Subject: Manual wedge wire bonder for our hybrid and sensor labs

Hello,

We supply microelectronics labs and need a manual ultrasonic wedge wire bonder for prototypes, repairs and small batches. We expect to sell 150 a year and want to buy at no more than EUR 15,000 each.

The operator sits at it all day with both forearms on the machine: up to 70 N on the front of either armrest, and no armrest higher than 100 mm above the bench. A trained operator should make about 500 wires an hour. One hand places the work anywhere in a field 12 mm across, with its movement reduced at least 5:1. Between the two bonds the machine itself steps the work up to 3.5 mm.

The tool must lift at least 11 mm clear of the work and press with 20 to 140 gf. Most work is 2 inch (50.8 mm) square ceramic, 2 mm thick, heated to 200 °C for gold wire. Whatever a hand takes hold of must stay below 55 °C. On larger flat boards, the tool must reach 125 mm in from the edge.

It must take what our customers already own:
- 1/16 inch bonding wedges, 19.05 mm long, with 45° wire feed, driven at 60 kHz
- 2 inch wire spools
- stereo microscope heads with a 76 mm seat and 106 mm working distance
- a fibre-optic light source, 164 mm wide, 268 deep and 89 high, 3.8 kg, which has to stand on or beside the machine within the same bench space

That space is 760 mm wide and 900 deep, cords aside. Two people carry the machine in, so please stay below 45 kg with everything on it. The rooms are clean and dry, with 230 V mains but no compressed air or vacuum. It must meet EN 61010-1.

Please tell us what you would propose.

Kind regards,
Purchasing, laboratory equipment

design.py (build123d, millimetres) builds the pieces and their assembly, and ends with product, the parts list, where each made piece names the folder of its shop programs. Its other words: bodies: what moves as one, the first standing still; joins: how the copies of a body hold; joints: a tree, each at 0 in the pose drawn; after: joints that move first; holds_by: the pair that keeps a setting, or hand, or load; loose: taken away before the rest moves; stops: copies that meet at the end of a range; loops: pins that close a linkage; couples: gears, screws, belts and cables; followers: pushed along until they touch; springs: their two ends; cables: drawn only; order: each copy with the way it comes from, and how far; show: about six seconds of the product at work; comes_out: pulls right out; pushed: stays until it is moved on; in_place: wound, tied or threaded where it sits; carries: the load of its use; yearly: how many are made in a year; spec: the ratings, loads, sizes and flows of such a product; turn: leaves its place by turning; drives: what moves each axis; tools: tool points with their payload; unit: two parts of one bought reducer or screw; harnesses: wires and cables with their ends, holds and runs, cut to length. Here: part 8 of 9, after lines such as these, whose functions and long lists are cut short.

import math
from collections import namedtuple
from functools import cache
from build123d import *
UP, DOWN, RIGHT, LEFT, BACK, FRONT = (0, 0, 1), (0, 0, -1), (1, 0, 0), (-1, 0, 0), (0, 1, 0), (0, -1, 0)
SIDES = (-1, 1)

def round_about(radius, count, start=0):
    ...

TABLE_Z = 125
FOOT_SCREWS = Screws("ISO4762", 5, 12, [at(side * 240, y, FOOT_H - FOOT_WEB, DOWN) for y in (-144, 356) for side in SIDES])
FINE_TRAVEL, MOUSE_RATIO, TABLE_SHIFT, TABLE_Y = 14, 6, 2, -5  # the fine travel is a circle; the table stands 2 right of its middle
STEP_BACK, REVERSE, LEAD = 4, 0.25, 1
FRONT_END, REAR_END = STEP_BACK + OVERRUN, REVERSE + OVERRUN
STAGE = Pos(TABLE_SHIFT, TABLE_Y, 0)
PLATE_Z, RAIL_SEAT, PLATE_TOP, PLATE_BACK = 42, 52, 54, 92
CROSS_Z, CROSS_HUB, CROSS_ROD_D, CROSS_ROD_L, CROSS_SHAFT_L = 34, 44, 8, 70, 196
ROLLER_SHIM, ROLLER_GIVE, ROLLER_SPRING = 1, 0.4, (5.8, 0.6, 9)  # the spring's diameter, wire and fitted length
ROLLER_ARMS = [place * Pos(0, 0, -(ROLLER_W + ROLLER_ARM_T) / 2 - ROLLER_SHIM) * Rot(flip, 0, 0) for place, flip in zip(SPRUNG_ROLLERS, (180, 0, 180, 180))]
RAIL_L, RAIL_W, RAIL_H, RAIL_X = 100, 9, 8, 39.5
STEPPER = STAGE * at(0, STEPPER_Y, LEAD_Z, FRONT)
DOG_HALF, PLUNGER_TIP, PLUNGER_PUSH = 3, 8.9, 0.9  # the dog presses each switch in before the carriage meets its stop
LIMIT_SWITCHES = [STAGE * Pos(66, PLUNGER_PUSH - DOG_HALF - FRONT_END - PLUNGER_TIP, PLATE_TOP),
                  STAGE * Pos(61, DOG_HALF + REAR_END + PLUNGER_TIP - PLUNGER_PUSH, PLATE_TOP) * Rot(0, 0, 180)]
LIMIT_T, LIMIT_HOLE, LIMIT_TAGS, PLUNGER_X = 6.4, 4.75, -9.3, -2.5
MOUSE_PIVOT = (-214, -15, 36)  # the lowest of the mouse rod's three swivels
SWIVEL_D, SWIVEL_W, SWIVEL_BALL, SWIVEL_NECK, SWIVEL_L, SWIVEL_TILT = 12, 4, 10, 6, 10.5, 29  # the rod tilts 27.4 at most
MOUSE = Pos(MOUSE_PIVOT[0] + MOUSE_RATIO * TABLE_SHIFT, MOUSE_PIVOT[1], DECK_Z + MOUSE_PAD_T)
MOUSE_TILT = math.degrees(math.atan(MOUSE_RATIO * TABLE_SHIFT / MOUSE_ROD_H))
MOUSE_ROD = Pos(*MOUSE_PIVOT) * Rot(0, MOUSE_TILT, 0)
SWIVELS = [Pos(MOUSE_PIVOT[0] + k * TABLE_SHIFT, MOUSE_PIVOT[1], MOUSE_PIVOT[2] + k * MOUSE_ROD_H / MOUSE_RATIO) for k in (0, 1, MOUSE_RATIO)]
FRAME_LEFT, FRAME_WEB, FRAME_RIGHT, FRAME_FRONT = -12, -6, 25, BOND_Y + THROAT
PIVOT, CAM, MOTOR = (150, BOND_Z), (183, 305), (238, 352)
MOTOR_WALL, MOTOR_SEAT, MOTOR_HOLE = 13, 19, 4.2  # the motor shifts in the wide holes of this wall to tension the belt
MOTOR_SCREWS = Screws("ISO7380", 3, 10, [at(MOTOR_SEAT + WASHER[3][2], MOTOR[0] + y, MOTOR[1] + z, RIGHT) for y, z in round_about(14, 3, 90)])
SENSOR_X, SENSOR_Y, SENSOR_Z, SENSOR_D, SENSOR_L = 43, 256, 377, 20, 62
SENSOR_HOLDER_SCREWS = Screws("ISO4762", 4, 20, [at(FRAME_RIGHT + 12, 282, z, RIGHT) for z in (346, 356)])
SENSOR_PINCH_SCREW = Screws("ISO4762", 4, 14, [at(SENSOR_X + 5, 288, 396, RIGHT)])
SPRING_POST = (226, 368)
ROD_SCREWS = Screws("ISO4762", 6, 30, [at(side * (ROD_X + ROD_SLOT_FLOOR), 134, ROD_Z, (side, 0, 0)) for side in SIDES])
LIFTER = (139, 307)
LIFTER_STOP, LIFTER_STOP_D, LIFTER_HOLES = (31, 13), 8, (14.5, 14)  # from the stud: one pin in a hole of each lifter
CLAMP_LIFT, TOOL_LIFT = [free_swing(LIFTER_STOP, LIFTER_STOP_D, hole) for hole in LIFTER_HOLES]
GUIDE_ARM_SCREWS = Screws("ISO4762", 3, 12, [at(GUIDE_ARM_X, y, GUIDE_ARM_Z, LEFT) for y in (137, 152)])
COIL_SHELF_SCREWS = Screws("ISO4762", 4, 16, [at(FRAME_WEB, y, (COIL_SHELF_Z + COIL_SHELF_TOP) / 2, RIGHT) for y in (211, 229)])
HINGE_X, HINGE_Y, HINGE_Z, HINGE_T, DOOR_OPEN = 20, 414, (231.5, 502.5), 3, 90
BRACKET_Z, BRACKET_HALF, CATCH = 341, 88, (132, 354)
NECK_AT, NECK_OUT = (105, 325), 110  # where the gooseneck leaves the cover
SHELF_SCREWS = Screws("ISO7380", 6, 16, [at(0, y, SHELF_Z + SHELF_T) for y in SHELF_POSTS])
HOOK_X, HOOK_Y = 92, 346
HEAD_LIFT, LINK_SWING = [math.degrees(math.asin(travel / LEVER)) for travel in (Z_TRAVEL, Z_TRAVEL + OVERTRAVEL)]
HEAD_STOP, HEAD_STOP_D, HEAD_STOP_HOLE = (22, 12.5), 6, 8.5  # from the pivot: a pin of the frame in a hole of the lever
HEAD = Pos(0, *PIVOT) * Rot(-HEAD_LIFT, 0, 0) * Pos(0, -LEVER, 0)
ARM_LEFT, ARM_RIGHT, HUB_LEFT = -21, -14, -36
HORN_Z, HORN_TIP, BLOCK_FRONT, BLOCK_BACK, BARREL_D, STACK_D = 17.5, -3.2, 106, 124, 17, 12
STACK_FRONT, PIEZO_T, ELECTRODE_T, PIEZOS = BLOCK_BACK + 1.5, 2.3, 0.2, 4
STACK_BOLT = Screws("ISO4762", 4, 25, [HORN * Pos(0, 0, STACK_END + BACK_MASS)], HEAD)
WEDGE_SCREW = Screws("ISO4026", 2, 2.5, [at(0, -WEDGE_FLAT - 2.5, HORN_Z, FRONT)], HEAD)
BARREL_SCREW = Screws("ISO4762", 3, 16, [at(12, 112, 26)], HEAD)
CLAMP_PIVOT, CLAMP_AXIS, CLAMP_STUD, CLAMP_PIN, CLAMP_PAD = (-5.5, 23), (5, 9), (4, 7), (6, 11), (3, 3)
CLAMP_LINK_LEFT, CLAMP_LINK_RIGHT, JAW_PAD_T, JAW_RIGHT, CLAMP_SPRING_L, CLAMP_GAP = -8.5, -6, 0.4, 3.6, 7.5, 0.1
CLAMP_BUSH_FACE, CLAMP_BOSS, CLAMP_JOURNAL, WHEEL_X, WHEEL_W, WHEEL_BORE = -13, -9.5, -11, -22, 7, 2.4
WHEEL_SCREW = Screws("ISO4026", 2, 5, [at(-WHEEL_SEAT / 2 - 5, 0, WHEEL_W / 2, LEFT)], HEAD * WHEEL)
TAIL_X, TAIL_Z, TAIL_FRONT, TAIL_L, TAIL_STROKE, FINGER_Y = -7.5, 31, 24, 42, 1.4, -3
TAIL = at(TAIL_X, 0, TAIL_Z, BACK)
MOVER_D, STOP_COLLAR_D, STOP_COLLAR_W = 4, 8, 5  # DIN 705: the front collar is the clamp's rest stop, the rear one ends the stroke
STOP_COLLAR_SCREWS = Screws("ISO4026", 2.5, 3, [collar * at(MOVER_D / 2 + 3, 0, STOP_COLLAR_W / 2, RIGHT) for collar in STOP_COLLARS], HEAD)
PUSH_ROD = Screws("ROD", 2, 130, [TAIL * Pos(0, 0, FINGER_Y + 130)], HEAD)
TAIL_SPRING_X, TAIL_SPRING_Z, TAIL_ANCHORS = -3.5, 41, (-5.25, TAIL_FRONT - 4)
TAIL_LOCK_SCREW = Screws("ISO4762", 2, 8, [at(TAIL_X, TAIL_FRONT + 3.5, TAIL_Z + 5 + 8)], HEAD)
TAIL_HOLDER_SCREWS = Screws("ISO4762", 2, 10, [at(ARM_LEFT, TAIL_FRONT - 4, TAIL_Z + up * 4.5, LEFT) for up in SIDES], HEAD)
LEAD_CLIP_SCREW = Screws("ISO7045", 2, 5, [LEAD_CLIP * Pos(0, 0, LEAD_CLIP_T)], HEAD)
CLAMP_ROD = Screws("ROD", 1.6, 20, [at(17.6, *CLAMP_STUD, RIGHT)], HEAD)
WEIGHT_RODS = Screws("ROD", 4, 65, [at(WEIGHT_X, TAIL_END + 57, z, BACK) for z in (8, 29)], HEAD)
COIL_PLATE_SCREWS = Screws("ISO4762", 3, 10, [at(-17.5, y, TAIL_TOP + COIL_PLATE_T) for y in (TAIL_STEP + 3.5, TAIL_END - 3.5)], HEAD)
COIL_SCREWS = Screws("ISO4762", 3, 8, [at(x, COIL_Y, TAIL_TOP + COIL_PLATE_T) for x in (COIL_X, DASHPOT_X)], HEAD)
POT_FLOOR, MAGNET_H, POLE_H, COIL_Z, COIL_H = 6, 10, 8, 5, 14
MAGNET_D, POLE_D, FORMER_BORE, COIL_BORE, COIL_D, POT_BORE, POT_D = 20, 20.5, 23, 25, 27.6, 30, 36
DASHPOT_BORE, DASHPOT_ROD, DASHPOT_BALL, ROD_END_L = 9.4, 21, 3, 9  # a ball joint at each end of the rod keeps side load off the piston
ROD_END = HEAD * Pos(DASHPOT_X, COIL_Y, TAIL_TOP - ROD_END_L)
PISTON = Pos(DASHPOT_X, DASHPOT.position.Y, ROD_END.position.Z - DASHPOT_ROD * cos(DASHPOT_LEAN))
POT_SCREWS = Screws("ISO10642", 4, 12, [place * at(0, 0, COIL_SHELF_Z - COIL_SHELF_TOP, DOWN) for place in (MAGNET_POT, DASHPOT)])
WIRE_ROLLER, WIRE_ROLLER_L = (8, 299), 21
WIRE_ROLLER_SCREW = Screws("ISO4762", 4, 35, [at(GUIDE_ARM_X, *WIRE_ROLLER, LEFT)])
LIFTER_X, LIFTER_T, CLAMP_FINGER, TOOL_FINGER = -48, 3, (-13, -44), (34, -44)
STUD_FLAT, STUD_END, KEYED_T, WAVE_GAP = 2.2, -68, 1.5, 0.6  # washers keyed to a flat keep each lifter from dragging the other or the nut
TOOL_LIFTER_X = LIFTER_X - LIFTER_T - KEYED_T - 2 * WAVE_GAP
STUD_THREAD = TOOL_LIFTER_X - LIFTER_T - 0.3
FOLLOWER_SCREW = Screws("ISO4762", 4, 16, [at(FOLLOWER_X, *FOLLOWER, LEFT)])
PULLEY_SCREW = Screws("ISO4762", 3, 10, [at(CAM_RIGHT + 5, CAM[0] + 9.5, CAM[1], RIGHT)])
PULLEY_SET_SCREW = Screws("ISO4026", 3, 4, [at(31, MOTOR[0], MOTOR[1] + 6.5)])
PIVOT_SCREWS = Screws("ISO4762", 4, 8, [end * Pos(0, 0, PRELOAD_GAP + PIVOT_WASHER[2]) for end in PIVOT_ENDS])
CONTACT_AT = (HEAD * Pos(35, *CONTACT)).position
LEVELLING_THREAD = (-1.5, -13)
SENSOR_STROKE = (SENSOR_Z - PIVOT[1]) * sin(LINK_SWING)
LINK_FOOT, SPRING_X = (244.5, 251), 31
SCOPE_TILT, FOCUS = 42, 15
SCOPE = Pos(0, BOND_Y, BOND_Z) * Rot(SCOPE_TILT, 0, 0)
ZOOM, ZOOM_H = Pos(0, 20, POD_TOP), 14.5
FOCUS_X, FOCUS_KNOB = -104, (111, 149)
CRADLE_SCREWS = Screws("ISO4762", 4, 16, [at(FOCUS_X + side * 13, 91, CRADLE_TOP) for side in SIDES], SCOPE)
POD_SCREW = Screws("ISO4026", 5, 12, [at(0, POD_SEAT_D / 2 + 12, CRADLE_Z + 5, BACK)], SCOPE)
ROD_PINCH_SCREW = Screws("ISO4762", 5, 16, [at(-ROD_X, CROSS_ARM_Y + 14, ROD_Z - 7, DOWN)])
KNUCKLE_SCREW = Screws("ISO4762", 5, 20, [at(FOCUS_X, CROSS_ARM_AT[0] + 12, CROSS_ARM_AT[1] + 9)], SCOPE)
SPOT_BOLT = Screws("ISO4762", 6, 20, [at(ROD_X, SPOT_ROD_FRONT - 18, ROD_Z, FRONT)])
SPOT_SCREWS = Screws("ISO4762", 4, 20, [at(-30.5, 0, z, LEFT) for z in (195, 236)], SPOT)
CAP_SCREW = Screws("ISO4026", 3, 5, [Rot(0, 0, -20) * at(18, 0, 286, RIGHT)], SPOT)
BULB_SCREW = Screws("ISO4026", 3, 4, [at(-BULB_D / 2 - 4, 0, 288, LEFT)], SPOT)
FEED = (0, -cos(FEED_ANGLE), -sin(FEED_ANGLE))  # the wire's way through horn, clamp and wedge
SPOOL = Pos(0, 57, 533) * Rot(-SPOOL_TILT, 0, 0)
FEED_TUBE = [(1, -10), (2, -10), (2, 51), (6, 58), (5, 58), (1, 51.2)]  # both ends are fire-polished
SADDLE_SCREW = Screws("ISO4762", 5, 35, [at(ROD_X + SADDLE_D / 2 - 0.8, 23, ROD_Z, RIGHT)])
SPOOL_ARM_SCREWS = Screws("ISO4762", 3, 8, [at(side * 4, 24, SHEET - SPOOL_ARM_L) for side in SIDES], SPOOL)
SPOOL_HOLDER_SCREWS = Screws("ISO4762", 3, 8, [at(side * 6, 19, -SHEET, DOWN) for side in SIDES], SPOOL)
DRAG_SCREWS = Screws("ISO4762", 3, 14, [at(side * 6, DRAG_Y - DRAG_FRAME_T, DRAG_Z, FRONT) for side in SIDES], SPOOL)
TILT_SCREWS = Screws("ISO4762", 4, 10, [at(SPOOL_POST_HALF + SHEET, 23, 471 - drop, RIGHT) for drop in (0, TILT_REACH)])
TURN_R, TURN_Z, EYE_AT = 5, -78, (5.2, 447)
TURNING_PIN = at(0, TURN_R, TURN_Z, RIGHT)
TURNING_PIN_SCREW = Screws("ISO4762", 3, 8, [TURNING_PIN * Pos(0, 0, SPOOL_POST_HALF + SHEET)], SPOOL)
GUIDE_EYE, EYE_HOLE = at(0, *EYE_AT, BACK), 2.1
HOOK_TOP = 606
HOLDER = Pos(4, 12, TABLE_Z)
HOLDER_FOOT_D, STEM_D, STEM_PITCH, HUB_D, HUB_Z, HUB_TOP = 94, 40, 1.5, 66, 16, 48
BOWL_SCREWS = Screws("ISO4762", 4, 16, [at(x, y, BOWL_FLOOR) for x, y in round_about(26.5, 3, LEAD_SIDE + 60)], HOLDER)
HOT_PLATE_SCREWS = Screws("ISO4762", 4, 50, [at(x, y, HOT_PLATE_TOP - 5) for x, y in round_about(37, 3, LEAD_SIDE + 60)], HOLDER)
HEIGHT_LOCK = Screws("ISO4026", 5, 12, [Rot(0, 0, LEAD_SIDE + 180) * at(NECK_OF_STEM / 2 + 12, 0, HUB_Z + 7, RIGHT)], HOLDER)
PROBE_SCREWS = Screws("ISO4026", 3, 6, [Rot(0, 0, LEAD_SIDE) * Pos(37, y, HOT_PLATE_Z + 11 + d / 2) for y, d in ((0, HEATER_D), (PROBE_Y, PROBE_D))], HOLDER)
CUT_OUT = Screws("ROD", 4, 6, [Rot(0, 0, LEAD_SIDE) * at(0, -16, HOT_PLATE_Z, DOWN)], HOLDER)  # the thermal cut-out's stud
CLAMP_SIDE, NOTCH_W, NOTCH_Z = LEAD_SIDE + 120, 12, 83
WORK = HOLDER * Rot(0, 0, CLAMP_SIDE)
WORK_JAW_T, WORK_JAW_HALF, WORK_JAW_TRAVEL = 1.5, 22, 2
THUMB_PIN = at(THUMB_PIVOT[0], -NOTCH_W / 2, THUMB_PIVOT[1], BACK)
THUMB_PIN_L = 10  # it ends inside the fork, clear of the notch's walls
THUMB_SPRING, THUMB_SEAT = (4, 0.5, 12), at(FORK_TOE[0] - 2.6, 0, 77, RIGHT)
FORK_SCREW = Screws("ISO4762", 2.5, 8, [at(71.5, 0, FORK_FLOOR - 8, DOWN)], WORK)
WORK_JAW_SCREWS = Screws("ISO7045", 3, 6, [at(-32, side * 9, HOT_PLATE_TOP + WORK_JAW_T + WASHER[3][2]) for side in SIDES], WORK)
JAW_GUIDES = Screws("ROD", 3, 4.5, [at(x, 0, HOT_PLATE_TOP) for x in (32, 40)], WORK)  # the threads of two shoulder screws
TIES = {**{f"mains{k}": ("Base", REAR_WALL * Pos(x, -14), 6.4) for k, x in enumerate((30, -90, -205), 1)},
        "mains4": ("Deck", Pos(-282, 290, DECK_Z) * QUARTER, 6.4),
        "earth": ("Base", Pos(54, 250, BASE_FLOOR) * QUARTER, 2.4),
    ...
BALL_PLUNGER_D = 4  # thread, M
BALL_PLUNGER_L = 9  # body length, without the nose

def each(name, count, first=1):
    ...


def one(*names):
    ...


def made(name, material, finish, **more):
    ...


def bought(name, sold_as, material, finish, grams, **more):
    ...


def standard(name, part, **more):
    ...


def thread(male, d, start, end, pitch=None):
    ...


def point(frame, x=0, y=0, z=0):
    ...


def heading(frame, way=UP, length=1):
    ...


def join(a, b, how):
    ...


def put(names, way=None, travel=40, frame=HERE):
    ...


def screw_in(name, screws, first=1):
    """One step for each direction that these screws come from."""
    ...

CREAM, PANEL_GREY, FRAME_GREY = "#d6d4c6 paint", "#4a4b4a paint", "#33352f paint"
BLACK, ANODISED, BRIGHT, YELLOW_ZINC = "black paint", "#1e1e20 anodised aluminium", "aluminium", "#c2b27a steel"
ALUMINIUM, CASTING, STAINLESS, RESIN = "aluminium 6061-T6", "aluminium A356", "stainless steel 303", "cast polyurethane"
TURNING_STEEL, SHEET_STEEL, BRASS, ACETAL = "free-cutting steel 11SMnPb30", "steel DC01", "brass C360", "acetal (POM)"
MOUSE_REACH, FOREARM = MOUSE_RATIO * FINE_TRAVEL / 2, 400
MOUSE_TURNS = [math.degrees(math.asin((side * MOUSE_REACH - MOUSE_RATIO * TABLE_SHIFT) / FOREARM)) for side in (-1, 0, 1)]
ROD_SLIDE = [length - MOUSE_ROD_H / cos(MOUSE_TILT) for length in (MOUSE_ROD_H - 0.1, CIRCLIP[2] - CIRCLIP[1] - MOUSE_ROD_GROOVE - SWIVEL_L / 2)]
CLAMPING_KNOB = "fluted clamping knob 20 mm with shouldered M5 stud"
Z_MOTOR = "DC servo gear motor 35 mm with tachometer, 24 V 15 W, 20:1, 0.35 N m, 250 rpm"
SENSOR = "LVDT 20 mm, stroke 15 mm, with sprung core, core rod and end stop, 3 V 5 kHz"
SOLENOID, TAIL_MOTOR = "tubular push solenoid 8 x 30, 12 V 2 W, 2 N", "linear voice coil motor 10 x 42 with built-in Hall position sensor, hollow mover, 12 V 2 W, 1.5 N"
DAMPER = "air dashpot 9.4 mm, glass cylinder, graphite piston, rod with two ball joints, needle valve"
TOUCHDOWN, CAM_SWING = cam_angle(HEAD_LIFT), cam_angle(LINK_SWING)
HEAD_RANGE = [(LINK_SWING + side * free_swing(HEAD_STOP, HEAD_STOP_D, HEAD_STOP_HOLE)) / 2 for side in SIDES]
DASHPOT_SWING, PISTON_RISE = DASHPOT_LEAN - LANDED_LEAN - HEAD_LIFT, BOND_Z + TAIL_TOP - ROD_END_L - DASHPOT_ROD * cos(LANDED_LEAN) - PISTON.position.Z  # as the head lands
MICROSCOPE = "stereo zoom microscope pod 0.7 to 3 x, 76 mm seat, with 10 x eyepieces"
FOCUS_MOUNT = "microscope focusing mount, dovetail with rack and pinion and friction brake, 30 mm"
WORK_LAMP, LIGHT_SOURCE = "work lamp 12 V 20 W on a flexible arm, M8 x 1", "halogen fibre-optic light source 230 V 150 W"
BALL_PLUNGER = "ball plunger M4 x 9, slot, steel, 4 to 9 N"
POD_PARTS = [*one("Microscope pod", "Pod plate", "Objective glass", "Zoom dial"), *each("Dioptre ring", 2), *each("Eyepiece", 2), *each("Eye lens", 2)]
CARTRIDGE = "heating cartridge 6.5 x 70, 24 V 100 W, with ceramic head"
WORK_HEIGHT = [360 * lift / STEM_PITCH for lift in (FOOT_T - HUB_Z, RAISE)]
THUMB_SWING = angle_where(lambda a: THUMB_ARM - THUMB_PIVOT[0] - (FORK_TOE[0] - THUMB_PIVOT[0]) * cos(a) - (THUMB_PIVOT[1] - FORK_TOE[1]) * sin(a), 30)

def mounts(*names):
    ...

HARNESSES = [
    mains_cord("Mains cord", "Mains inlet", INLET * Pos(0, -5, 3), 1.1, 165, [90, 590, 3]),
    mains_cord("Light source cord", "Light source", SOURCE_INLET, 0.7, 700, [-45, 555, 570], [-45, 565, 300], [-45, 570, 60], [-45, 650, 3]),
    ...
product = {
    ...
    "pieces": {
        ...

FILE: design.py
        **bought("Bar knob stud", CLAMPING_KNOB, "steel", "stainless steel", 7, threads=[thread(True, 5, (0, 0, 0), (0, 0, -8))]),
        **made("Shelf post", ALUMINIUM, CREAM, threads=[thread(True, 8, (0, 0, -2.5), (0, 0, -12))]),
        **made("Shelf", "aluminium 5052-H32", CREAM),
        **standard("Shelf screw", SHELF_SCREWS),
        **made("Pivot shaft", "stainless steel 420", "steel"),
        **standard("Bearing inner ring", "BEARING 688"),
        **standard("Bearing outer ring", "BEARING 688"),
        **made("Head sleeve", ALUMINIUM, BRIGHT),
        **made("Link sleeve", ALUMINIUM, BRIGHT),
        **made("Frame sleeve", ALUMINIUM, BRIGHT),
        **bought("Preload washer", "bearing preload wave spring 8.1 x 10.6, 15 N at 0.5", "spring steel", "blackened steel", 0.1),
        **bought("Pivot washer", "large or penny washer ISO7093 M4, 12 x 1, zinc steel", "steel", "zinc steel", 0.8),
        **standard("Pivot screw", PIVOT_SCREWS),
        **made("Height link", ALUMINIUM, ANODISED, threads=[thread(False, 3, *[(CONTACT_AT.X, CONTACT_AT.Y, z) for z in LINK_FOOT])]),
        **standard("Follower inner ring", "BEARING 624"),
        **standard("Follower outer ring", "BEARING 624"),
        **standard("Follower screw", FOLLOWER_SCREW),
        **standard("Follower nut", "ISO4032 M4"),
        **made("Levelling screw", BRASS, "gold", threads=[thread(True, 3, *[(0, 0, z) for z in LEVELLING_THREAD])]),
        **standard("Levelling nut", "ISO4032 M3"),
        **bought("Link spring pin", "grooved pin with neck DIN 1469 C, 3 x 10", "steel", "steel", 0.5),
        **bought("Spring post", "grooved pin with neck DIN 1469 C, 3 x 20", "steel", "steel", 1),

        **made("Link spring", "spring steel", "steel"),
        **made("Cam shaft", "stainless steel 420", "steel"),
        **made("Cam spacer", STAINLESS, "stainless steel"),
        **made("Height cam", "steel C45", "blackened steel"),
        **bought("Cam pulley", "toothed pulley 2 mm pitch, 56 teeth, bore 8, with screw hole", "aluminium", BLACK, 22),
        **standard("Pulley screw", PULLEY_SCREW),
        **bought("Z motor", Z_MOTOR, "steel", BLACK, 380, threads=[thread(False, 3, (x, y, MOTOR_WALL), (x, y, MOTOR_WALL - 5)) for x, y in round_about(14, 3, 90)]),
        **bought("Z motor shaft", Z_MOTOR, "steel", "steel", 11),
        **standard("Z motor washer", "ISO7089 M3"),
        **standard("Z motor screw", MOTOR_SCREWS),
        **bought("Motor pulley", "toothed pulley 2 mm pitch, 28 teeth, bore 6, flanged", "aluminium", BLACK, 7, threads=[thread(False, 3, (0, 6.5, 31), (0, 3, 31))]),
        **standard("Pulley set screw", PULLEY_SET_SCREW),
        **bought("Belt", "polyurethane toothed belt 2 mm pitch, 6 wide, 115 teeth", "rubber", "#a39a68 rubber", 2, flexible=True),
        **made("Sensor holder", ALUMINIUM, ANODISED),
        **standard("Sensor holder screw", SENSOR_HOLDER_SCREWS),
        **standard("Sensor pinch screw", SENSOR_PINCH_SCREW),
        **bought("LVDT", SENSOR, "steel", "stainless steel", 60),
        **bought("LVDT core", SENSOR, "steel", "stainless steel", 9, threads=[thread(True, 3, (0, 0, PIVOT[0] + 14 - SENSOR_Y), (0, 0, PIVOT[0] + 30 - SENSOR_Y))]),
        **made("Core end", STAINLESS, "stainless steel"),
        **bought("Core pin", "precision shoulder bolt 4 x 8, M3", "steel", "stainless steel", 2, threads=[thread(True, 3, (0, 0, 0), (0, 0, -4.5))]),
        **made("Head lever", ALUMINIUM, ANODISED, threads=[thread(False, 4, point(place, z=-57), point(place, z=-66)) for place in WEIGHT_RODS.places]),
        **made("Contact bush", "PEEK", "#b8a888 plastic"),
        **made("Contact pin", BRASS, "gold"),
        **made("Horn", "stainless steel 17-4PH", "stainless steel"),
        **made("Horn barrel", "stainless steel 17-4PH", "stainless steel"),
        **bought("Piezo ring", "piezoceramic ring PZT-8, 12 x 5.2 x 2.3, silvered", "ceramic", "#b9b29a plastic", 1.6),
        **made("Electrode", "beryllium copper", "copper"),
        **made("Stack sleeve", "PTFE", "white plastic"),
        **made("Back mass", BRASS, "brass"),
        **standard("Stack bolt", STACK_BOLT),
        **standard("Barrel screw", BARREL_SCREW),
        **bought("Wedge", "bonding wedge, tungsten carbide, 1/16 x 0.750 inch, 45 degree feed, 51 um hole", "tungsten carbide", "steel", 0.5),
        **standard("Wedge screw", WEDGE_SCREW),
        **made("Clamp bush", BRASS, "brass", threads=[thread(False, 3, (0, 0, CLAMP_BUSH_FACE), (0, 0, ARM_LEFT - 0.5))]),
        **made("Clamp axle", "phosphor bronze", "bronze", threads=[thread(True, 3, (0, 0, CLAMP_JOURNAL - 1), (0, 0, WHEEL_X))]),
        **made("Axle spring", "stainless steel 304", "stainless steel"),
        **made("Alignment wheel", ALUMINIUM, BRIGHT),
        **standard("Wheel screw", WHEEL_SCREW),
        **made("Clamp link", STAINLESS, "stainless steel"),
        **bought("Clamp solenoid", SOLENOID, "steel", "nickel", 9, threads=[thread(True, 5, (0, 0, CLAMP_LINK_LEFT), (0, 0, -3.2), 0.5)]),
        **bought("Clamp plunger", SOLENOID, "steel", "steel", 1),
        **made("Fixed jaw", STAINLESS, "blackened steel"),
        **made("Moving jaw", STAINLESS, "blackened steel"),
        **bought("Jaw pad", "sapphire disc 2 x 0.4, lapped", "glass", "clear", 0.005),
        **standard("Jaw pin", "ISO2338 1x8"),
        **standard("Jaw stud", CLAMP_ROD),
        **made("Jaw spring", "stainless steel 304", "stainless steel"),
        **made("Force nut", STAINLESS, "stainless steel"),
        **bought("Force nut washer", "serrated lock washer DIN 6798 A, 1.7", "spring steel", "zinc steel", 0.02),
        **made("Wire eyelet", "stainless steel 304", "stainless steel"),
        **made("Tail motor holder", ALUMINIUM, ANODISED),
        **standard("Tail holder screw", TAIL_HOLDER_SCREWS),
        **standard("Tail lock screw", TAIL_LOCK_SCREW),
        **bought("Tail motor", TAIL_MOTOR, "steel", "blackened steel", 16),
        **bought("Tail mover", TAIL_MOTOR, "steel", "stainless steel", 3),
        **bought("Stop collar", "shaft collar DIN 705 A, 4 x 8 x 5", "steel", "stainless steel", 1.4,
                 threads=[thread(False, STOP_COLLAR_SCREWS.d, *[(d / 2, 0, STOP_COLLAR_W / 2) for d in (STOP_COLLAR_D, MOVER_D)])]),
        **standard("Stop collar screw", STOP_COLLAR_SCREWS),
        **standard("Push rod", PUSH_ROD),
        **standard("Push rod nut", "ISO4032 M2"),
        **bought("Lead clip", "screw-down cable clip 2.4 mm, stainless", "stainless steel", "stainless steel", 0.3),
        **standard("Lead clip screw", LEAD_CLIP_SCREW),
        **bought("Clamp spring pin", "grooved pin with neck DIN 1469 C, 2 x 6", "steel", "steel", 0.13),
        **bought("Holder spring pin", "grooved pin with neck DIN 1469 C, 2 x 12", "steel", "steel", 0.28),
        **made("Tail spring", "stainless steel 304", "stainless steel"),
        **standard("Weight rod", WEIGHT_RODS),
        **made("Counterweight", BRASS, "brass", threads=[thread(False, 4, (0, 0, 0), (0, 0, 10))]),
        **standard("Weight nut", "ISO4032 M4"),
        **made("Coil plate", ALUMINIUM, ANODISED),
        **standard("Coil plate screw", COIL_PLATE_SCREWS),
        **standard("Coil screw", COIL_SCREWS),
        **made("Coil former", ALUMINIUM, BRIGHT),
        **made("Force coil", "copper winding", "copper"),
        **bought("Dashpot rod end", DAMPER, "aluminium", BRIGHT, 0.4, threads=[thread(False, 3, (0, 0, ROD_END_L), (0, 0, 3))]),
        **bought("Dashpot rod", DAMPER, "steel", "stainless steel", 0.4),
        **bought("Dashpot piston", DAMPER, "graphite", "black plastic", 0.8),
        **bought("Dashpot", DAMPER, "glass", "black plastic", 6, threads=[thread(False, 4, (0, 0, 0), (0, 0, 4.8))]),
        **made("Magnet pot", TURNING_STEEL, "zinc steel"),
        **standard("Force magnet", f"MAGNET {MAGNET_D}x{MAGNET_H}"),
        **made("Pole piece", TURNING_STEEL, "zinc steel"),
        **standard("Pot screw", POT_SCREWS),
        **made("Coil shelf", ALUMINIUM, ANODISED),
        **standard("Coil shelf screw", COIL_SHELF_SCREWS),
        **made("Guide arm", ALUMINIUM, ANODISED),
        **standard("Guide arm screw", GUIDE_ARM_SCREWS),
        **made("Wire roller", "PTFE", "white plastic"),
        **standard("Wire roller screw", WIRE_ROLLER_SCREW),
        **standard("Wire roller nut", "ISO4032 M4"),
        **made("Lifter stud", STAINLESS, "stainless steel", threads=[thread(True, 6, (0, 0, -1), (0, 0, FRAME_LEFT + 2)), thread(True, 6, (0, 0, STUD_THREAD), (0, 0, STUD_END))]),
        **standard("Lifter stop", f"ISO2338 {LIFTER_STOP_D}x60"),
        **standard("Head stop", f"ISO2338 {HEAD_STOP_D}x20"),
        **made("Clamp lifter", ALUMINIUM, ANODISED),
        **standard("Clamp lifter finger", "ISO2338 3x45"),
        **made("Tool lifter", ALUMINIUM, ANODISED),
        **standard("Tool lifter finger", "ISO2338 4x40"),
        **standard("Lifter wave washer", "DIN137 M6"),
        **made("Lifter washer", "stainless steel 304", "stainless steel"),
        **standard("Lifter nut", "ISO7040 M6"),
        **made("Microscope rod", STAINLESS, "stainless steel"),
        **made("Spotlight rod", STAINLESS, "stainless steel"),
        **standard("Rod screw", ROD_SCREWS),
        **made("Cross arm", STAINLESS, "stainless steel"),
        **standard("Rod pinch screw", ROD_PINCH_SCREW),
        **bought("Focus body", FOCUS_MOUNT, "aluminium", "#38383a paint", 330,
                 threads=[thread(False, 5, point(KNUCKLE_SCREW.places[0], z=-10), point(KNUCKLE_SCREW.places[0], z=-25))]),
        **bought("Focus slide", FOCUS_MOUNT, "aluminium", BRIGHT, 110, threads=[thread(False, 4, point(place, z=-10), point(place, z=-20)) for place in CRADLE_SCREWS.places]),
        **bought("Focus knob", FOCUS_MOUNT, "ABS", "black plastic", 50),
        **standard("Knuckle screw", KNUCKLE_SCREW),
        **made("Cradle", ALUMINIUM, BRIGHT),
        **standard("Cradle screw", CRADLE_SCREWS),
        **standard("Pod screw", POD_SCREW),
        **bought("Microscope pod", MICROSCOPE, "aluminium", "#2e2e2c paint", 1300),
        **bought("Pod plate", MICROSCOPE, "aluminium", "white paint", 1),
        **bought("Dioptre ring", MICROSCOPE, "aluminium", BRIGHT, 20),
        **bought("Eyepiece", MICROSCOPE, "aluminium", BLACK, 45),
        **bought("Eye lens", MICROSCOPE, "glass", "clear", 1),
        **bought("Objective glass", MICROSCOPE, "glass", "clear", 8),
        **bought("Zoom dial", MICROSCOPE, "aluminium", BRIGHT, 4),
        **bought("Zoom knob", MICROSCOPE, "ABS", "black plastic", 12),
        **bought("Zoom cap", MICROSCOPE, "aluminium", BRIGHT, 1),
        **made("Spotlight block", ALUMINIUM, ANODISED),
        **standard("Spotlight bolt", SPOT_BOLT),
        **standard("Spotlight screw", SPOT_SCREWS),
        **made("Spotlight body", ALUMINIUM, ANODISED),
        **made("Spotlight cap", ALUMINIUM, ANODISED),
        **standard("Spotlight cap screw", CAP_SCREW),
        **bought("Spotlight bulb", "miniature bulb 6 V 5 W in a brass holder 16 mm", "brass", "nickel", 9),
        **standard("Bulb screw", BULB_SCREW),
        **bought("Spotlight socket", "panel socket 2.5 mm with M7 bush, 2-pole, 12 V 1 A", "pa66", "black plastic", 1, threads=[thread(True, 7, (0, 0, 0), (0, 0, -8), 0.75)]),
        **bought("Spotlight socket nut", "bush nut M7 x 0.75", "brass", "nickel", 0.8, threads=[thread(False, 7, (0, 0, 0), (0, 0, 2), 0.75)]),
        **bought("Spotlight plug", "short moulded plug 2.5 mm, 2-pole, 12 V 1 A", "pa66", "black plastic", 1),
        **made("Lens tube", ALUMINIUM, ANODISED),
        **bought("Spotlight lens", "projection lens 13.9 mm, f 45", "glass", "clear", 1),
        **bought("Target reticle", "cross-hair reticle 13.9 x 1.5", "glass", "clear", 0.6),
        **bought("Centring screw", "knurled adjusting screw M4 x 11, head 17", "steel", "black plastic", 4, threads=[thread(True, 4, (0, 0, 0), (0, 0, 11))]),
        **bought("Centring plunger", BALL_PLUNGER, "mild steel", "blackened steel", 0.67, threads=[thread(True, BALL_PLUNGER_D, (0, 0, -BALL_PLUNGER_L), (0, 0, 0))]),
        **bought("Plunger ball", BALL_PLUNGER, "hardened steel", "hardened steel", 0.064),
        **made("Saddle", TURNING_STEEL, YELLOW_ZINC),
        **standard("Saddle screw", SADDLE_SCREW),
        **made("Spool post", ALUMINIUM, BRIGHT),
        **made("Tilt plate", SHEET_STEEL, YELLOW_ZINC),
        **standard("Tilt screw", TILT_SCREWS),
        **made("Turning pin", STAINLESS, "stainless steel"),
        **standard("Turning pin screw", TURNING_PIN_SCREW),
        **made("Wire guide", ALUMINIUM, BRIGHT),
        **bought("Guide eye", "polished ceramic wire guide eye, 2 mm, on a 2 mm stem", "ceramic", "white plastic", 0.3),
        **bought("Guide thumb screw", "knurled clamping screw M4 x 8, head 15", "steel", "stainless steel", 9, threads=[thread(True, 4, (0, 0, 0), (0, 0, 8))]),
        **made("Spool arm", SHEET_STEEL, YELLOW_ZINC),
        **standard("Spool arm screw", SPOOL_ARM_SCREWS),
        **bought("Drag plate", "polished glass plate 24 x 24 x 6, edges rounded", "glass", "clear", 8.5),
        **made("Drag leaf", "stainless spring steel 301", "stainless steel", flexible=True),
        **made("Drag frame", "stainless steel 304", "stainless steel"),
        **bought("Drag spacer", "plain spacer 3.2 x 6 x 7", "brass", "nickel", 1.2),
        **standard("Drag screw", DRAG_SCREWS),
        **standard("Spool arm nut", "ISO4032 M3"),
        **made("Spool holder", ALUMINIUM, ANODISED),
        **standard("Spool holder screw", SPOOL_HOLDER_SCREWS),
        **bought("Wire spool", "2 inch spool of 25 um gold bonding wire", "aluminium", "brass", 16),
        **made("Spool cap", ALUMINIUM, "chrome"),
        **made("Feed tube", "borosilicate glass 3.3", "clear"),
        **standard("Feed tube ring", "ORING 3.8x1.5"),
        **made("Spool cover", "PA12", "#2a2a28 plastic"),
        **bought("Gooseneck", WORK_LAMP, "steel", "#3a3a3a plastic", 130, threads=[thread(True, 8, (80, *NECK_AT), (BRACKET_HALF + 1, *NECK_AT), 1)]),
        **bought("Lamp shade", WORK_LAMP, "aluminium", CREAM, 45),
        **bought("Lamp bulb", WORK_LAMP, "glass", "chrome", 35),
        **bought("Gooseneck nut", "lamp nipple nut M8 x 1", "brass", "nickel", 1, threads=[thread(False, 8, (0, 0, 0), (0, 0, 2), 1)]),
        **bought("Light source", LIGHT_SOURCE, "steel", CREAM, 3700),
        **bought("Light source face", LIGHT_SOURCE, "aluminium", "#dfe4f2 paint", 60),
        **bought("Light source switch", LIGHT_SOURCE, "pa66", "black plastic", 5),
        **bought("Light source knob", LIGHT_SOURCE, "ABS", "black plastic", 6),
        **bought("Light source port", LIGHT_SOURCE, "aluminium", BLACK, 12),
        **bought("Eye rod", "spring anchor rod M4 x 45 with eye", "steel", "zinc steel", 5, threads=[thread(True, 4, (0, 0, -6), (0, 0, -48))]),
        **standard("Eye rod nut", "ISO4032 M4"),
        **bought("Retaining spring", "spring retaining clip, coiled, 4 x 0.6 x 230, with loops", "spring steel", "steel", 15, flexible=True),
        **made("Holder foot", STAINLESS, "stainless steel", threads=[thread(True, STEM_D, (0, 0, 28.5), (0, 0, 39), STEM_PITCH)]),
        **made("Holder hub", ALUMINIUM, BRIGHT, threads=[thread(False, STEM_D, (0, 0, HUB_Z), (0, 0, HUB_TOP), STEM_PITCH)]),
        **standard("Height lock screw", HEIGHT_LOCK),
        **made("Guard ring", ALUMINIUM, "#4c4d49 anodised aluminium"),
        **standard("Guard ring screw", BOWL_SCREWS),
        **bought("Insulator", "steatite tube 4.3 x 10 x 24", "ceramic", "white plastic", 4.2),
        **made("Heat shield", "aluminium 5052-H32", BRIGHT),
        **bought("Upper insulator", "steatite tube 4.3 x 10 x 9", "ceramic", "white plastic", 1.6),
        **made("Hot plate", ALUMINIUM, "#4a4640 steel"),
        **standard("Hot plate screw", HOT_PLATE_SCREWS, finish="stainless steel"),
        **bought("Heater", CARTRIDGE, "steel", "stainless steel", 12),
        **bought("Heater head", CARTRIDGE, "ceramic", "white plastic", 0.3),
        **bought("Thermocouple", "type K probe 3 x 31 with leads", "steel", "stainless steel", 2),
        **standard("Probe screw", PROBE_SCREWS, finish="stainless steel"),
        **bought("Thermal cut-out", "ceramic bimetal cut-out 280 C with M4 stud, 24 V 10 A", "ceramic", "white plastic", 7, threads=[thread(True, 4, (0, 0, 0), (0, 0, -CUT_OUT.length))]),
        **bought("Lead boot", "silicone cable boot 3.5 mm for an 8 mm hole", "silicone", "#24466e rubber", 1.5),
        **made("Work jaw", "stainless steel 304", "stainless steel"),
        **standard("Work jaw washer", "ISO7089 M3", finish="stainless steel"),
        **standard("Work jaw screw", WORK_JAW_SCREWS, finish="stainless steel"),
        **made("Sliding jaw", "stainless steel 304", "stainless steel"),
        **bought("Jaw guide screw", "slotted pan head screw with shoulder DIN 923, M3 x 1.6", "steel", "stainless steel", 0.9,
                 threads=[thread(True, JAW_GUIDES.d, (0, 0, 0), (0, 0, -JAW_GUIDES.length))]),
        **made("Clamp fork", STAINLESS, "stainless steel"),
        **standard("Fork screw", FORK_SCREW),
        **made("Thumb lever", ALUMINIUM, "#4c4d49 anodised aluminium"),
        **standard("Thumb lever pin", f"ISO2338 3x{THUMB_PIN_L}"),
        **made("Thumb spring", "stainless steel 304", "stainless steel"),
        **bought("Substrate", "alumina hybrid substrate with a chip", "ceramic", "#8a8474 plastic", 20, prop=True),
    },
    # The manipulator's balls, the guide rollers, the follower's outer ring and the wire roller roll; dials turn, rockers tip and buttons sink: each is listed with what carries it
    "bodies": {
        "frame": ["Base-1"],
        "cross": ["Cross hub-1", "Cross shaft-1", *each("Cross rod", 2)],
        "manipulator": [*one("Manipulator plate", "Stepper plate", "Y stepper", "Mouse arm", "Swivel ring-2", "Stage stop", "Preload bar"), *each("Race pad", 3, 4), *each("Guide roller", 4, 5),
                        *each("Roller spacer", 2, 3), *each("Roller arm", 2, 3), *each("Fixed roller screw", 2, 3), *each("Roller screw", 2, 3),
                        *each("Roller spring", 2, 3), *each("Roller shim", 2, 3), *each("Roller arm screw", 4, 5), *each("Fixed rail", 2),
                        *each("Fixed rail screw", 8), *each("Limit switch", 2), *each("Limit switch screw", 4), *each("Stepper plate screw", 2),
                        *each("Stepper screw", 4), *each("Mouse arm screw", 2), *each("Preload bar screw", 3), *each("Rail preload screw", 4), *mounts("table")],
        "table": [*one("Carriage", "Limit dog", "Y lead nut", "Table post", "Table carrier", "Table"), *each("Moving rail", 2), *each("Moving rail screw", 8),
                  *each("Dog screw", 2), *each("Lead nut screw", 2), *each("Table post screw", 3), *each("Table screw", 3)],
        "y rotor": ["Y lead screw-1"],
        "front limit": ["Limit plunger-1"],
        "rear limit": ["Limit plunger-2"],
        "foot ball": ["Swivel ball-1"],
        "mouse rod": one("Mouse rod", "Mouse rod circlip", "Swivel ball-3"),
        "arm ball": ["Swivel ball-2"],
        "mouse": ["Mouse sole-1", "Mouse shell-1", "Swivel ring-3", *each("Mouse button", 3), *each("Mouse screw", 2), *mounts("buttons")],
        "left door": ["Left door-1", "Door magnet-1", "Door earth screw-1", "Strap washer-1"],
        "right door": ["Right door-1", "Door magnet-2", "Door earth screw-2", "Strap washer-2"],
        "z rotor": one("Z motor shaft", "Motor pulley", "Pulley set screw"),
        "cam": [*one("Cam shaft", "Cam spacer", "Height cam", "Cam pulley", "Pulley screw"), *each("Bearing inner ring", 2, 5)],
        "height link": [*one("Height link", "Follower inner ring", "Follower outer ring", "Follower screw", "Follower nut", "Levelling screw", "Levelling nut", "Link spring pin",
                             "Core pin", "Link sleeve"), *each("Bearing outer ring", 2, 3)],
        "sensor core": one("LVDT core", "Core end"),
        "head": [*one("Head lever", "Head sleeve", "Contact bush", "Contact pin", "Horn", "Horn barrel", "Stack sleeve", "Back mass", "Stack bolt", "Barrel screw", "Wedge", "Wedge screw", "Clamp bush",
                      "Clamp axle", "Axle spring", "Alignment wheel", "Wheel screw", "Tail motor holder", "Tail lock screw", "Tail motor", "Holder spring pin", "Tail spring", "Coil plate", "Coil former",
                      "Force coil", "Dashpot rod end", "Lead clip", "Lead clip screw"), *each("Bearing outer ring", 2), *each("Piezo ring", PIEZOS), *each("Electrode", PIEZOS + 1), *each("Tail holder screw", 2),
                 *each("Weight rod", 2), *each("Counterweight", 2), *each("Weight nut", 2), *each("Coil plate screw", 2), *each("Coil screw", 2), *mounts("block")],
        "dashpot rod": one("Dashpot rod"),
        "dashpot piston": one("Dashpot piston"),
        "push rod": ["Tail mover-1", "Push rod-1", *each("Push rod nut", 2), *each("Stop collar", 2), *each("Stop collar screw", 2)],
        "wire clamp": [*one("Clamp link", "Clamp solenoid", "Wire eyelet", "Fixed jaw", "Jaw pad-1", "Jaw pin", "Jaw stud", "Jaw spring", "Force nut washer", "Clamp spring pin"),
                       *each("Force nut", 2)],
        "jaw": one("Moving jaw", "Clamp plunger", "Jaw pad-2"),
        "clamp lifter": one("Clamp lifter", "Clamp lifter finger"),
        "tool lifter": one("Tool lifter", "Tool lifter finger"),
        "microscope": [*one("Focus slide", "Cradle", "Pod screw"), *each("Cradle screw", 2), *POD_PARTS],
        "focus knob": one("Focus knob"),
        "zoom knob": one("Zoom knob", "Zoom cap"),
        "spool cover": one("Spool cover"),
        "workholder": one("Holder foot"),
        "hot stage": [*one("Holder hub", "Height lock screw", "Guard ring", "Heat shield", "Hot plate", "Heater", "Heater head", "Thermocouple", "Thermal cut-out", "Lead boot", "Substrate", "Work jaw",
                           "Clamp fork", "Fork screw", "Thumb lever pin", "Thumb spring"), *each("Guard ring screw", 3), *each("Insulator", 3), *each("Upper insulator", 3), *each("Hot plate screw", 3),
                      *each("Probe screw", 2), *each("Work jaw washer", 2), *each("Work jaw screw", 2), *each("Jaw guide screw", 2)],
        "thumb lever": one("Thumb lever"),
        "sliding jaw": one("Sliding jaw"),
    },
    "joins": [
        *[join(pad, "Base", "glue") for pad in each("Race pad", 3)],
        *[join(pad, "Manipulator plate", "glue") for pad in each("Race pad", 3, 4)],
        *[join(ball, pad, "rests") for ball, pad in zip(each("Ball", 3), each("Race pad", 3))],
        *[join(pin, "Base", "press") for pin in ("Travel pin", *each("Column dowel", 2))],
        join("Stage stop", "Manipulator plate", "press"),
        *[join(rod, "Cross hub", "press") for rod in ("Cross shaft", *each("Cross rod", 2))],
        *[join(ring, seat, how) for ring, seat, how in zip(each("Swivel ring", 3), ("Base", "Mouse arm", "Mouse sole"), ("press", "press", "glue"))],
        join("Mouse rod", "Swivel ball-3", "press"),
        join("Mouse rod circlip", "Mouse rod", "snap"),
        join("Mouse pad", "Deck", "glue"),
        *[join(mount, host, "glue") for mount, (host, _, _) in zip(mounts(""), TIES.values())],
        *[join(button, "Mouse shell", "snap") for button in each("Mouse button", 3)],
        *[join(switch, "Left panel", "snap") for switch in [*each("Switch housing", 3), "Power switch"]],
        *[join(switch, "Right panel", "snap") for switch in [*each("Switch housing", 3, 4), "Temperature controller"]],
        *[join(lamp, "Left panel", "snap") for lamp in each("Indicator", 3)],
        join("Controller display", "Temperature controller", "glue"),  # the window comes fixed in the bought unit
        # Knobs grip their shafts with a collet, counting dials with a set screw, and plugs latch and pull out by hand
        *[join(knob, pot, "press") for knob, pot in zip(each("Dial knob", 13), each("Potentiometer", 13))],
        *[join(knob, pot, "press") for knob, pot in zip(each("Counter knob", 6), each("Ten-turn potentiometer", 6))],
        *[join(plug, socket, "press") for plug, socket in (("Plug", "Socket-2"), ("Heater plug", "Heater socket"), ("Thermocouple plug", "Thermocouple socket"))],
        join("Thermocouple socket", "Right console", "snap"),
        *[join(nut, sheet, "press") for nut, sheet in zip(each("Clinch nut", 5), ("Left panel", "Right panel", "Cover bracket", "Cover bracket", "Rear panel"))],
        join("Box grommet", "Right box cap", "snap"),
        join("Inlet boot", "Mains inlet", "snap"),
        join("Switch boot", "Power switch", "snap"),
        join("Left box cap", "Deck", "rests"),
        join("Right box cap", "Deck", "rests"),
        *[join(pin, "Accessory bar", "press") for pin in each("Bar pin", 2)],
        join("Door magnet-1", "Left door", "glue"),
        join("Door magnet-2", "Right door", "glue"),
        *[join(pin, "Column frame", "press") for pin in ("Pivot shaft", "Spring post", "Lifter stop", "Head stop")],
        # Only the outer rings are pressed. The inner rings slide on, and on the pivot a wave spring preloads each pair against a shoulder
        *[join(f"Bearing outer ring-{2 * k + n}", seat, "press") for k, seat in enumerate(("Head lever", "Height link", "Column frame")) for n in (1, 2)],
        join("Link spring pin", "Height link", "press"),
        join("Height cam", "Cam shaft", "press"),
        join("LVDT", "Sensor holder", "clamp"),
        join("Horn", "Horn barrel", "weld"),
        join("Horn barrel", "Head lever", "clamp"),
        join("Contact bush", "Head lever", "press"),
        join("Contact pin", "Contact bush", "press"),
        join("Clamp bush", "Head lever", "press"),
        join("Jaw pad-1", "Fixed jaw", "glue"),
        join("Jaw pad-2", "Moving jaw", "glue"),
        join("Jaw pin", "Fixed jaw", "glue"),  # pins this thin are set with retaining compound
        join("Clamp plunger", "Moving jaw", "glue"),
        join("Clamp spring pin", "Clamp link", "press"),
        join("Holder spring pin", "Tail motor holder", "press"),
        join("Clamp lifter finger", "Clamp lifter", "press"),
        join("Tool lifter finger", "Tool lifter", "press"),
        join("Force coil", "Coil former", "glue"),
        join("Force magnet", "Magnet pot", "glue"),
        join("Pole piece", "Force magnet", "glue"),
        join("Cross arm", "Microscope rod", "clamp"),
        join("Cross arm", "Focus body", "clamp"),
        join("Spotlight plug", "Spotlight socket", "press"),  # the socket's contact spring holds it
        join("Spotlight lens", "Lens tube", "glue"),
        join("Target reticle", "Lens tube", "glue"),
        join("Drag plate", "Spool arm", "glue"),
        join("Guide eye", "Wire guide", "glue"),
        *[join(ring, "Feed tube", "press") for ring in each("Feed tube ring", 2)],  # stretched over the glass
        join("Light source", "Shelf", "rests"),
        join("Lead boot", "Guard ring", "snap"),
        join("Thumb lever pin", "Clamp fork", "press"),
        join("Substrate", "Hot plate", "rests"),
    ],
    "joints": [
        {"name": "table x", "type": "slide", "on": "frame", "moves": "cross", "at": point(STAGE, z=CROSS_Z), "axis": RIGHT,
         "range": [-FINE_TRAVEL / 2 - TABLE_SHIFT, FINE_TRAVEL / 2 - TABLE_SHIFT]},
        {"name": "table y", "type": "slide", "on": "cross", "moves": "manipulator", "at": point(STAGE, z=CROSS_Z), "axis": BACK, "range": [-FINE_TRAVEL / 2, FINE_TRAVEL / 2],
         "after": {"table x": -TABLE_SHIFT}},
        {"name": "step back", "type": "slide", "on": "manipulator", "moves": "table", "at": point(STAGE, z=RAIL_SEAT + RAIL_H / 2), "axis": FRONT, "range": [-REAR_END, FRONT_END]},
        {"name": "y screw", "type": "hinge", "on": "manipulator", "moves": "y rotor", "at": point(STEPPER), "axis": FRONT},
        *[{"name": name, "type": "slide", "on": "manipulator", "moves": name, "at": point(place, PLUNGER_X, 6, LIMIT_T / 2), "axis": heading(place, FRONT),
           "range": [0, PLUNGER_PUSH]} for name, place in zip(("front limit", "rear limit"), LIMIT_SWITCHES)],
        {"name": "mouse", "type": "turn-slide", "on": "frame", "moves": "mouse", "at": point(MOUSE, y=-FOREARM), "axis": BACK, "about": DOWN,
         "range": {"slide": [-MOUSE_REACH, MOUSE_REACH], "turn": MOUSE_TURNS[::2]}, "after": {"mouse.turn": MOUSE_TURNS[1]}},
        {"name": "foot ball", "type": "ball", "on": "frame", "moves": "foot ball", "at": MOUSE_PIVOT, "axis": UP,
         "range": {"tilt": [-SWIVEL_TILT - MOUSE_TILT, SWIVEL_TILT - MOUSE_TILT], "lean": [-SWIVEL_TILT, SWIVEL_TILT]}},
        {"name": "mouse rod", "type": "slide", "on": "foot ball", "moves": "mouse rod", "at": MOUSE_PIVOT, "axis": heading(MOUSE_ROD), "range": ROD_SLIDE},
        {"name": "arm ball", "type": "slide", "on": "mouse rod", "moves": "arm ball", "at": point(SWIVELS[1]), "axis": heading(MOUSE_ROD, DOWN),
         "range": [end * (1 - 1 / MOUSE_RATIO) for end in ROD_SLIDE]},
        *[{"name": door, "type": "hinge", "on": "frame", "moves": door, "at": [side * HINGE_X, HINGE_Y, HINGE_Z[0]], "axis": [0, 0, side], "range": [0, DOOR_OPEN],
           "holds_by": one(f"Door magnet-{k}", "Cover bracket")} for k, side, door in ((1, -1, "left door"), (2, 1, "right door"))],
        {"name": "z cam", "type": "hinge", "on": "frame", "moves": "cam", "at": [6, *CAM], "axis": RIGHT, "range": [0, CAM_SWING]},
        {"name": "z motor", "type": "hinge", "on": "frame", "moves": "z rotor", "at": [MOTOR_WALL, *MOTOR], "axis": RIGHT},
        {"name": "height link", "type": "hinge", "on": "frame", "moves": "height link", "at": [32, *PIVOT], "axis": RIGHT, "range": [0, LINK_SWING]},
        {"name": "sensor core", "type": "slide", "on": "frame", "moves": "sensor core", "at": [SENSOR_X, SENSOR_Y + 20, SENSOR_Z], "axis": FRONT, "range": [0, SENSOR_STROKE]},
        {"name": "head", "type": "hinge", "on": "frame", "moves": "head", "at": [-25, *PIVOT], "axis": RIGHT, "range": HEAD_RANGE},
        {"name": "dashpot rod", "type": "hinge", "on": "head", "moves": "dashpot rod", "at": point(ROD_END), "axis": RIGHT, "range": [-12, 12]},
        {"name": "dashpot piston", "type": "slide", "on": "frame", "moves": "dashpot piston", "at": point(PISTON), "axis": UP, "range": [-1, 6.5]},
        {"name": "tear and tail", "type": "slide", "on": "head", "moves": "push rod", "at": point(HEAD * TAIL, z=TAIL_FRONT + TAIL_L / 2), "axis": heading(HEAD, FRONT),
         "range": [0, TAIL_STROKE]},
        {"name": "clamp swing", "type": "hinge", "on": "head", "moves": "wire clamp", "at": point(HEAD, -8, *CLAMP_PIVOT), "axis": RIGHT, "range": [0, 12]},
        {"name": "clamp", "type": "slide", "on": "wire clamp", "moves": "jaw", "at": point(HEAD, 0, *CLAMP_AXIS), "axis": RIGHT, "range": [0, CLAMP_GAP]},
        # The clamp lifter's finger itself drives the push rod forward, and the tool lifter's finger holds the head up off its levelling screw
        {"name": "clamp lifter", "type": "hinge", "on": "frame", "moves": "clamp lifter", "at": [LIFTER_X, *LIFTER], "axis": LEFT, "range": [0, CLAMP_LIFT],
         "after": {"tear and tail": TAIL_STROKE}, "holds_by": one("Lifter wave washer", "Clamp lifter")},
        {"name": "tool lifter", "type": "hinge", "on": "frame", "moves": "tool lifter", "at": [TOOL_LIFTER_X, *LIFTER], "axis": LEFT, "range": [0, TOOL_LIFT],
         "holds_by": one("Lifter wave washer-2", "Tool lifter")},
        {"name": "focus", "type": "slide", "on": "frame", "moves": "microscope", "at": point(SCOPE, FOCUS_X, 110, 135), "axis": heading(SCOPE), "range": [-FOCUS, FOCUS],
         "holds_by": one("Focus body", "Focus slide")},
        {"name": "focus knob", "type": "hinge", "on": "frame", "moves": "focus knob", "at": point(SCOPE, FOCUS_X - 30, *FOCUS_KNOB), "axis": LEFT},
        {"name": "zoom", "type": "hinge", "on": "microscope", "moves": "zoom knob", "at": point(SCOPE * ZOOM), "axis": heading(SCOPE), "range": [-105, 105],
         "holds_by": one("Microscope pod", "Zoom knob")},
        {"name": "spool cover", "type": "slide", "on": "frame", "moves": "spool cover", "at": point(SPOOL, z=8), "axis": heading(SPOOL), "range": [0, 56], "comes_out": True},
        # The workholder stands loose, and slides and turns freely all over the table
        {"name": "coarse", "type": "turn-slide", "on": "table", "moves": "workholder", "at": point(HOLDER), "axis": RIGHT, "about": UP,
         "range": {"slide": [-72, 68], "turn": [-90, 90]}, "loose": True},
        # The height is set by spinning the loose foot on the table; the stage is held
        {"name": "work height", "type": "screw", "on": "workholder", "moves": "hot stage", "at": point(HOLDER, z=HUB_Z), "axis": UP, "pitch": STEM_PITCH,
         "range": WORK_HEIGHT, "holds_by": one("Height lock screw", "Holder foot")},

        {"name": "work clamp", "type": "hinge", "on": "hot stage", "moves": "thumb lever", "at": point(WORK * THUMB_PIN, z=NOTCH_W / 2), "axis": heading(WORK, BACK), "range": [0, THUMB_SWING]},
        {"name": "sliding jaw", "type": "slide", "on": "hot stage", "moves": "sliding jaw", "at": point(WORK * JAW_GUIDES.places[0], z=WORK_JAW_T / 2), "axis": heading(WORK, RIGHT),
         "range": [0, WORK_JAW_TRAVEL]},
    ],
    "stops": [
        *[{"joint": "table x", "at": side * FINE_TRAVEL / 2 - TABLE_SHIFT, "between": one("Manipulator plate", "Travel pin")} for side in SIDES],
        *[{"joint": "table y", "at": side * FINE_TRAVEL / 2, "between": one("Manipulator plate", "Travel pin")} for side in SIDES],
        *[{"joint": "step back", "at": end, "between": one("Carriage", "Stage stop")} for end in (-REAR_END, FRONT_END)],
        {"joint": "left door", "at": 0, "between": one("Door magnet-1", "Cover bracket")},
        {"joint": "left door", "at": DOOR_OPEN, "between": one("Left door", "Door stop-1")},
        {"joint": "right door", "at": 0, "between": one("Door magnet-2", "Cover bracket")},
        {"joint": "right door", "at": DOOR_OPEN, "between": one("Right door", "Door stop-2")},
        *[{"joint": "tear and tail", "at": end, "between": one(collar, "Tail motor")} for end, collar in zip((0, TAIL_STROKE), each("Stop collar", 2))],
        {"joint": "clamp", "at": 0, "between": each("Jaw pad", 2)},
        *[{"joint": "head", "at": end, "between": one("Head lever", "Head stop")} for end in HEAD_RANGE],
        *[{"joint": "clamp lifter", "at": end, "between": one("Clamp lifter", "Lifter stop")} for end in (0, CLAMP_LIFT)],
        *[{"joint": "tool lifter", "at": end, "between": one("Tool lifter", "Lifter stop")} for end in (0, TOOL_LIFT)],
        {"joint": "spool cover", "at": 0, "between": one("Spool cover", "Spool holder")},
        {"joint": "work height", "at": WORK_HEIGHT[0], "between": one("Holder hub", "Holder foot")},
        {"joint": "work height", "at": WORK_HEIGHT[1], "between": one("Height lock screw", "Holder foot")},
        {"joint": "work clamp", "at": THUMB_SWING, "between": one("Thumb lever", "Clamp fork")},
        {"joint": "sliding jaw", "at": 0, "between": one("Sliding jaw", "Substrate")},
    ],
    "loops": [
        {"between": ["arm ball", "manipulator"], "type": "ball", "at": point(SWIVELS[1]), "axis": UP},
        {"between": ["mouse rod", "mouse"], "type": "ball", "at": point(SWIVELS[2]), "axis": UP},
    ],
    "couples": [
        {"follows": "y screw", "drive": "step back", "ratio": -360 / LEAD, "between": one("Y lead screw", "Y lead nut"), "unit": True},
        {"follows": "z motor", "drive": "z cam", "between": one("Motor pulley", "Cam pulley"), "belt": "Belt-1"},
        {"follows": "focus knob", "drive": "focus", "ratio": 15, "between": one("Focus knob", "Focus slide"), "unit": True},
        {"follows": "dashpot piston", "drive": "head", "ratio": PISTON_RISE / HEAD_LIFT, "between": one("Dashpot piston", "Dashpot rod")},
        {"follows": "dashpot rod", "drive": "dashpot piston", "ratio": DASHPOT_SWING / PISTON_RISE, "between": one("Dashpot rod", "Dashpot piston")},
    ],
    "followers": [
        {"joint": "front limit", "between": one("Limit plunger-1", "Limit dog"), "toward": -1},
        {"joint": "rear limit", "between": one("Limit plunger-2", "Limit dog"), "toward": -1},
        {"joint": "height link", "between": one("Follower outer ring", "Height cam"), "toward": -1},
        {"joint": "sensor core", "between": one("Core end", "Core pin"), "toward": 1},
        {"joint": "head", "between": one("Contact pin", "Levelling screw"), "toward": 1},
        {"joint": "clamp swing", "between": one("Clamp link", "Push rod"), "toward": -1},
        {"joint": "sliding jaw", "between": one("Sliding jaw", "Thumb lever"), "pushed": True},
    ],
    "springs": [
        *[{"copy": copy, "from": [body, point(place, y=5)], "to": [body, point(place, y=5 + ROLLER_SPRING[2])]}
          for copy, place, body in zip(each("Roller spring", 4), ROLLER_ARMS, ("frame", "frame", "manipulator", "manipulator"))],
        {"copy": "Link spring-1", "from": ["height link", [SPRING_X, PIVOT[0], SPRING_POST[1]]], "to": ["frame", [SPRING_X, *SPRING_POST]]},
        {"copy": "Tail spring-1", "from": ["wire clamp", point(HEAD, TAIL_SPRING_X, TAIL_ANCHORS[0], TAIL_SPRING_Z)], "to": ["head", point(HEAD, TAIL_SPRING_X, TAIL_ANCHORS[1], TAIL_SPRING_Z)]},
        {"copy": "Axle spring-1", "from": ["head", point(HEAD, CLAMP_BUSH_FACE, *CLAMP_PIVOT)], "to": ["wire clamp", point(HEAD, CLAMP_BOSS, *CLAMP_PIVOT)]},
        {"copy": "Jaw spring-1", "from": ["jaw", point(HEAD, JAW_RIGHT, *CLAMP_STUD)], "to": ["wire clamp", point(HEAD, JAW_RIGHT + CLAMP_SPRING_L, *CLAMP_STUD)]},
        {"copy": "Retaining spring-1", "from": ["frame", [-HOOK_X, HOOK_Y, HOOK_TOP]], "to": ["frame", [HOOK_X, HOOK_Y, HOOK_TOP]]},
        {"copy": "Thumb spring-1", "from": ["hot stage", point(WORK * THUMB_SEAT)], "to": ["thumb lever", point(WORK * THUMB_SEAT, z=THUMB_SPRING[2])]},
    ],
    "cables": [
        {"d": 0.025, "finish": "brass",  # the gold bonding wire
         "through": [*[["frame", point(SPOOL, y=-0.02, z=z), heading(SPOOL, DOWN)] for z in (FEED_TUBE[0][1], TURN_Z)],
                     ["frame", point(Pos((SPOOL * TURNING_PIN).position), y=-TURN_R - 0.02), DOWN], ["frame", point(GUIDE_EYE), DOWN],
                     ["frame", [0, WIRE_ROLLER[0] + 7.6, WIRE_ROLLER[1]], DOWN], ["head", point(HEAD, 0, HORN_Z + 3, HORN_Z + 3), heading(HEAD, FEED)],
                     ["head", point(HEAD, 0, 0.5, 0.5), heading(HEAD, FEED)]]},
    ],
    "harnesses": HARNESSES,
    "drives": [
        {"joint": "step back", "by": one("Y stepper", "Y lead screw"), "rated": 150, "peak": 250, "speed": 12, "brake": False},
        {"joint": "z cam", "by": one("Z motor", "Z motor shaft"), "rated": 0.45, "peak": 0.65, "speed": 750, "brake": False},
        {"joint": "tear and tail", "by": one("Tail motor", "Tail mover"), "rated": 1.5, "peak": 3.2, "speed": 50, "brake": False},  # 9 N/A, and 26 V on 72 ohm
        {"joint": "clamp", "by": one("Clamp solenoid", "Clamp plunger"), "rated": 1.5, "peak": 2, "speed": 20, "brake": False},
    ],
    "tools": [
        {"on": "Table-1", "at": point(STAGE, z=TABLE_Z), "payload_kg": 0.5},
        {"on": "Wedge-1", "at": point(HEAD), "payload_kg": 0},
    ],
    "carries": [
        {"on": ["Deck-1"], "newtons": 80},  # the operator's forearms
    ],
    "order": [
        put("Base"),
        put(each("Foot", 4), DOWN),
        *screw_in("Foot screw", FOOT_SCREWS),
        put([*each("Column dowel", 2), "Travel pin"], UP),
        put(["Swivel ring-1", "Swivel ball-1"], UP),
        put(["Cable clip-2", *mounts("remote", "mouse", "earth", "floor")], UP),
        put(mounts("mains1", "mains2", "mains3", "low"), FRONT, 15),
        put("Cable clip screw-4", UP),
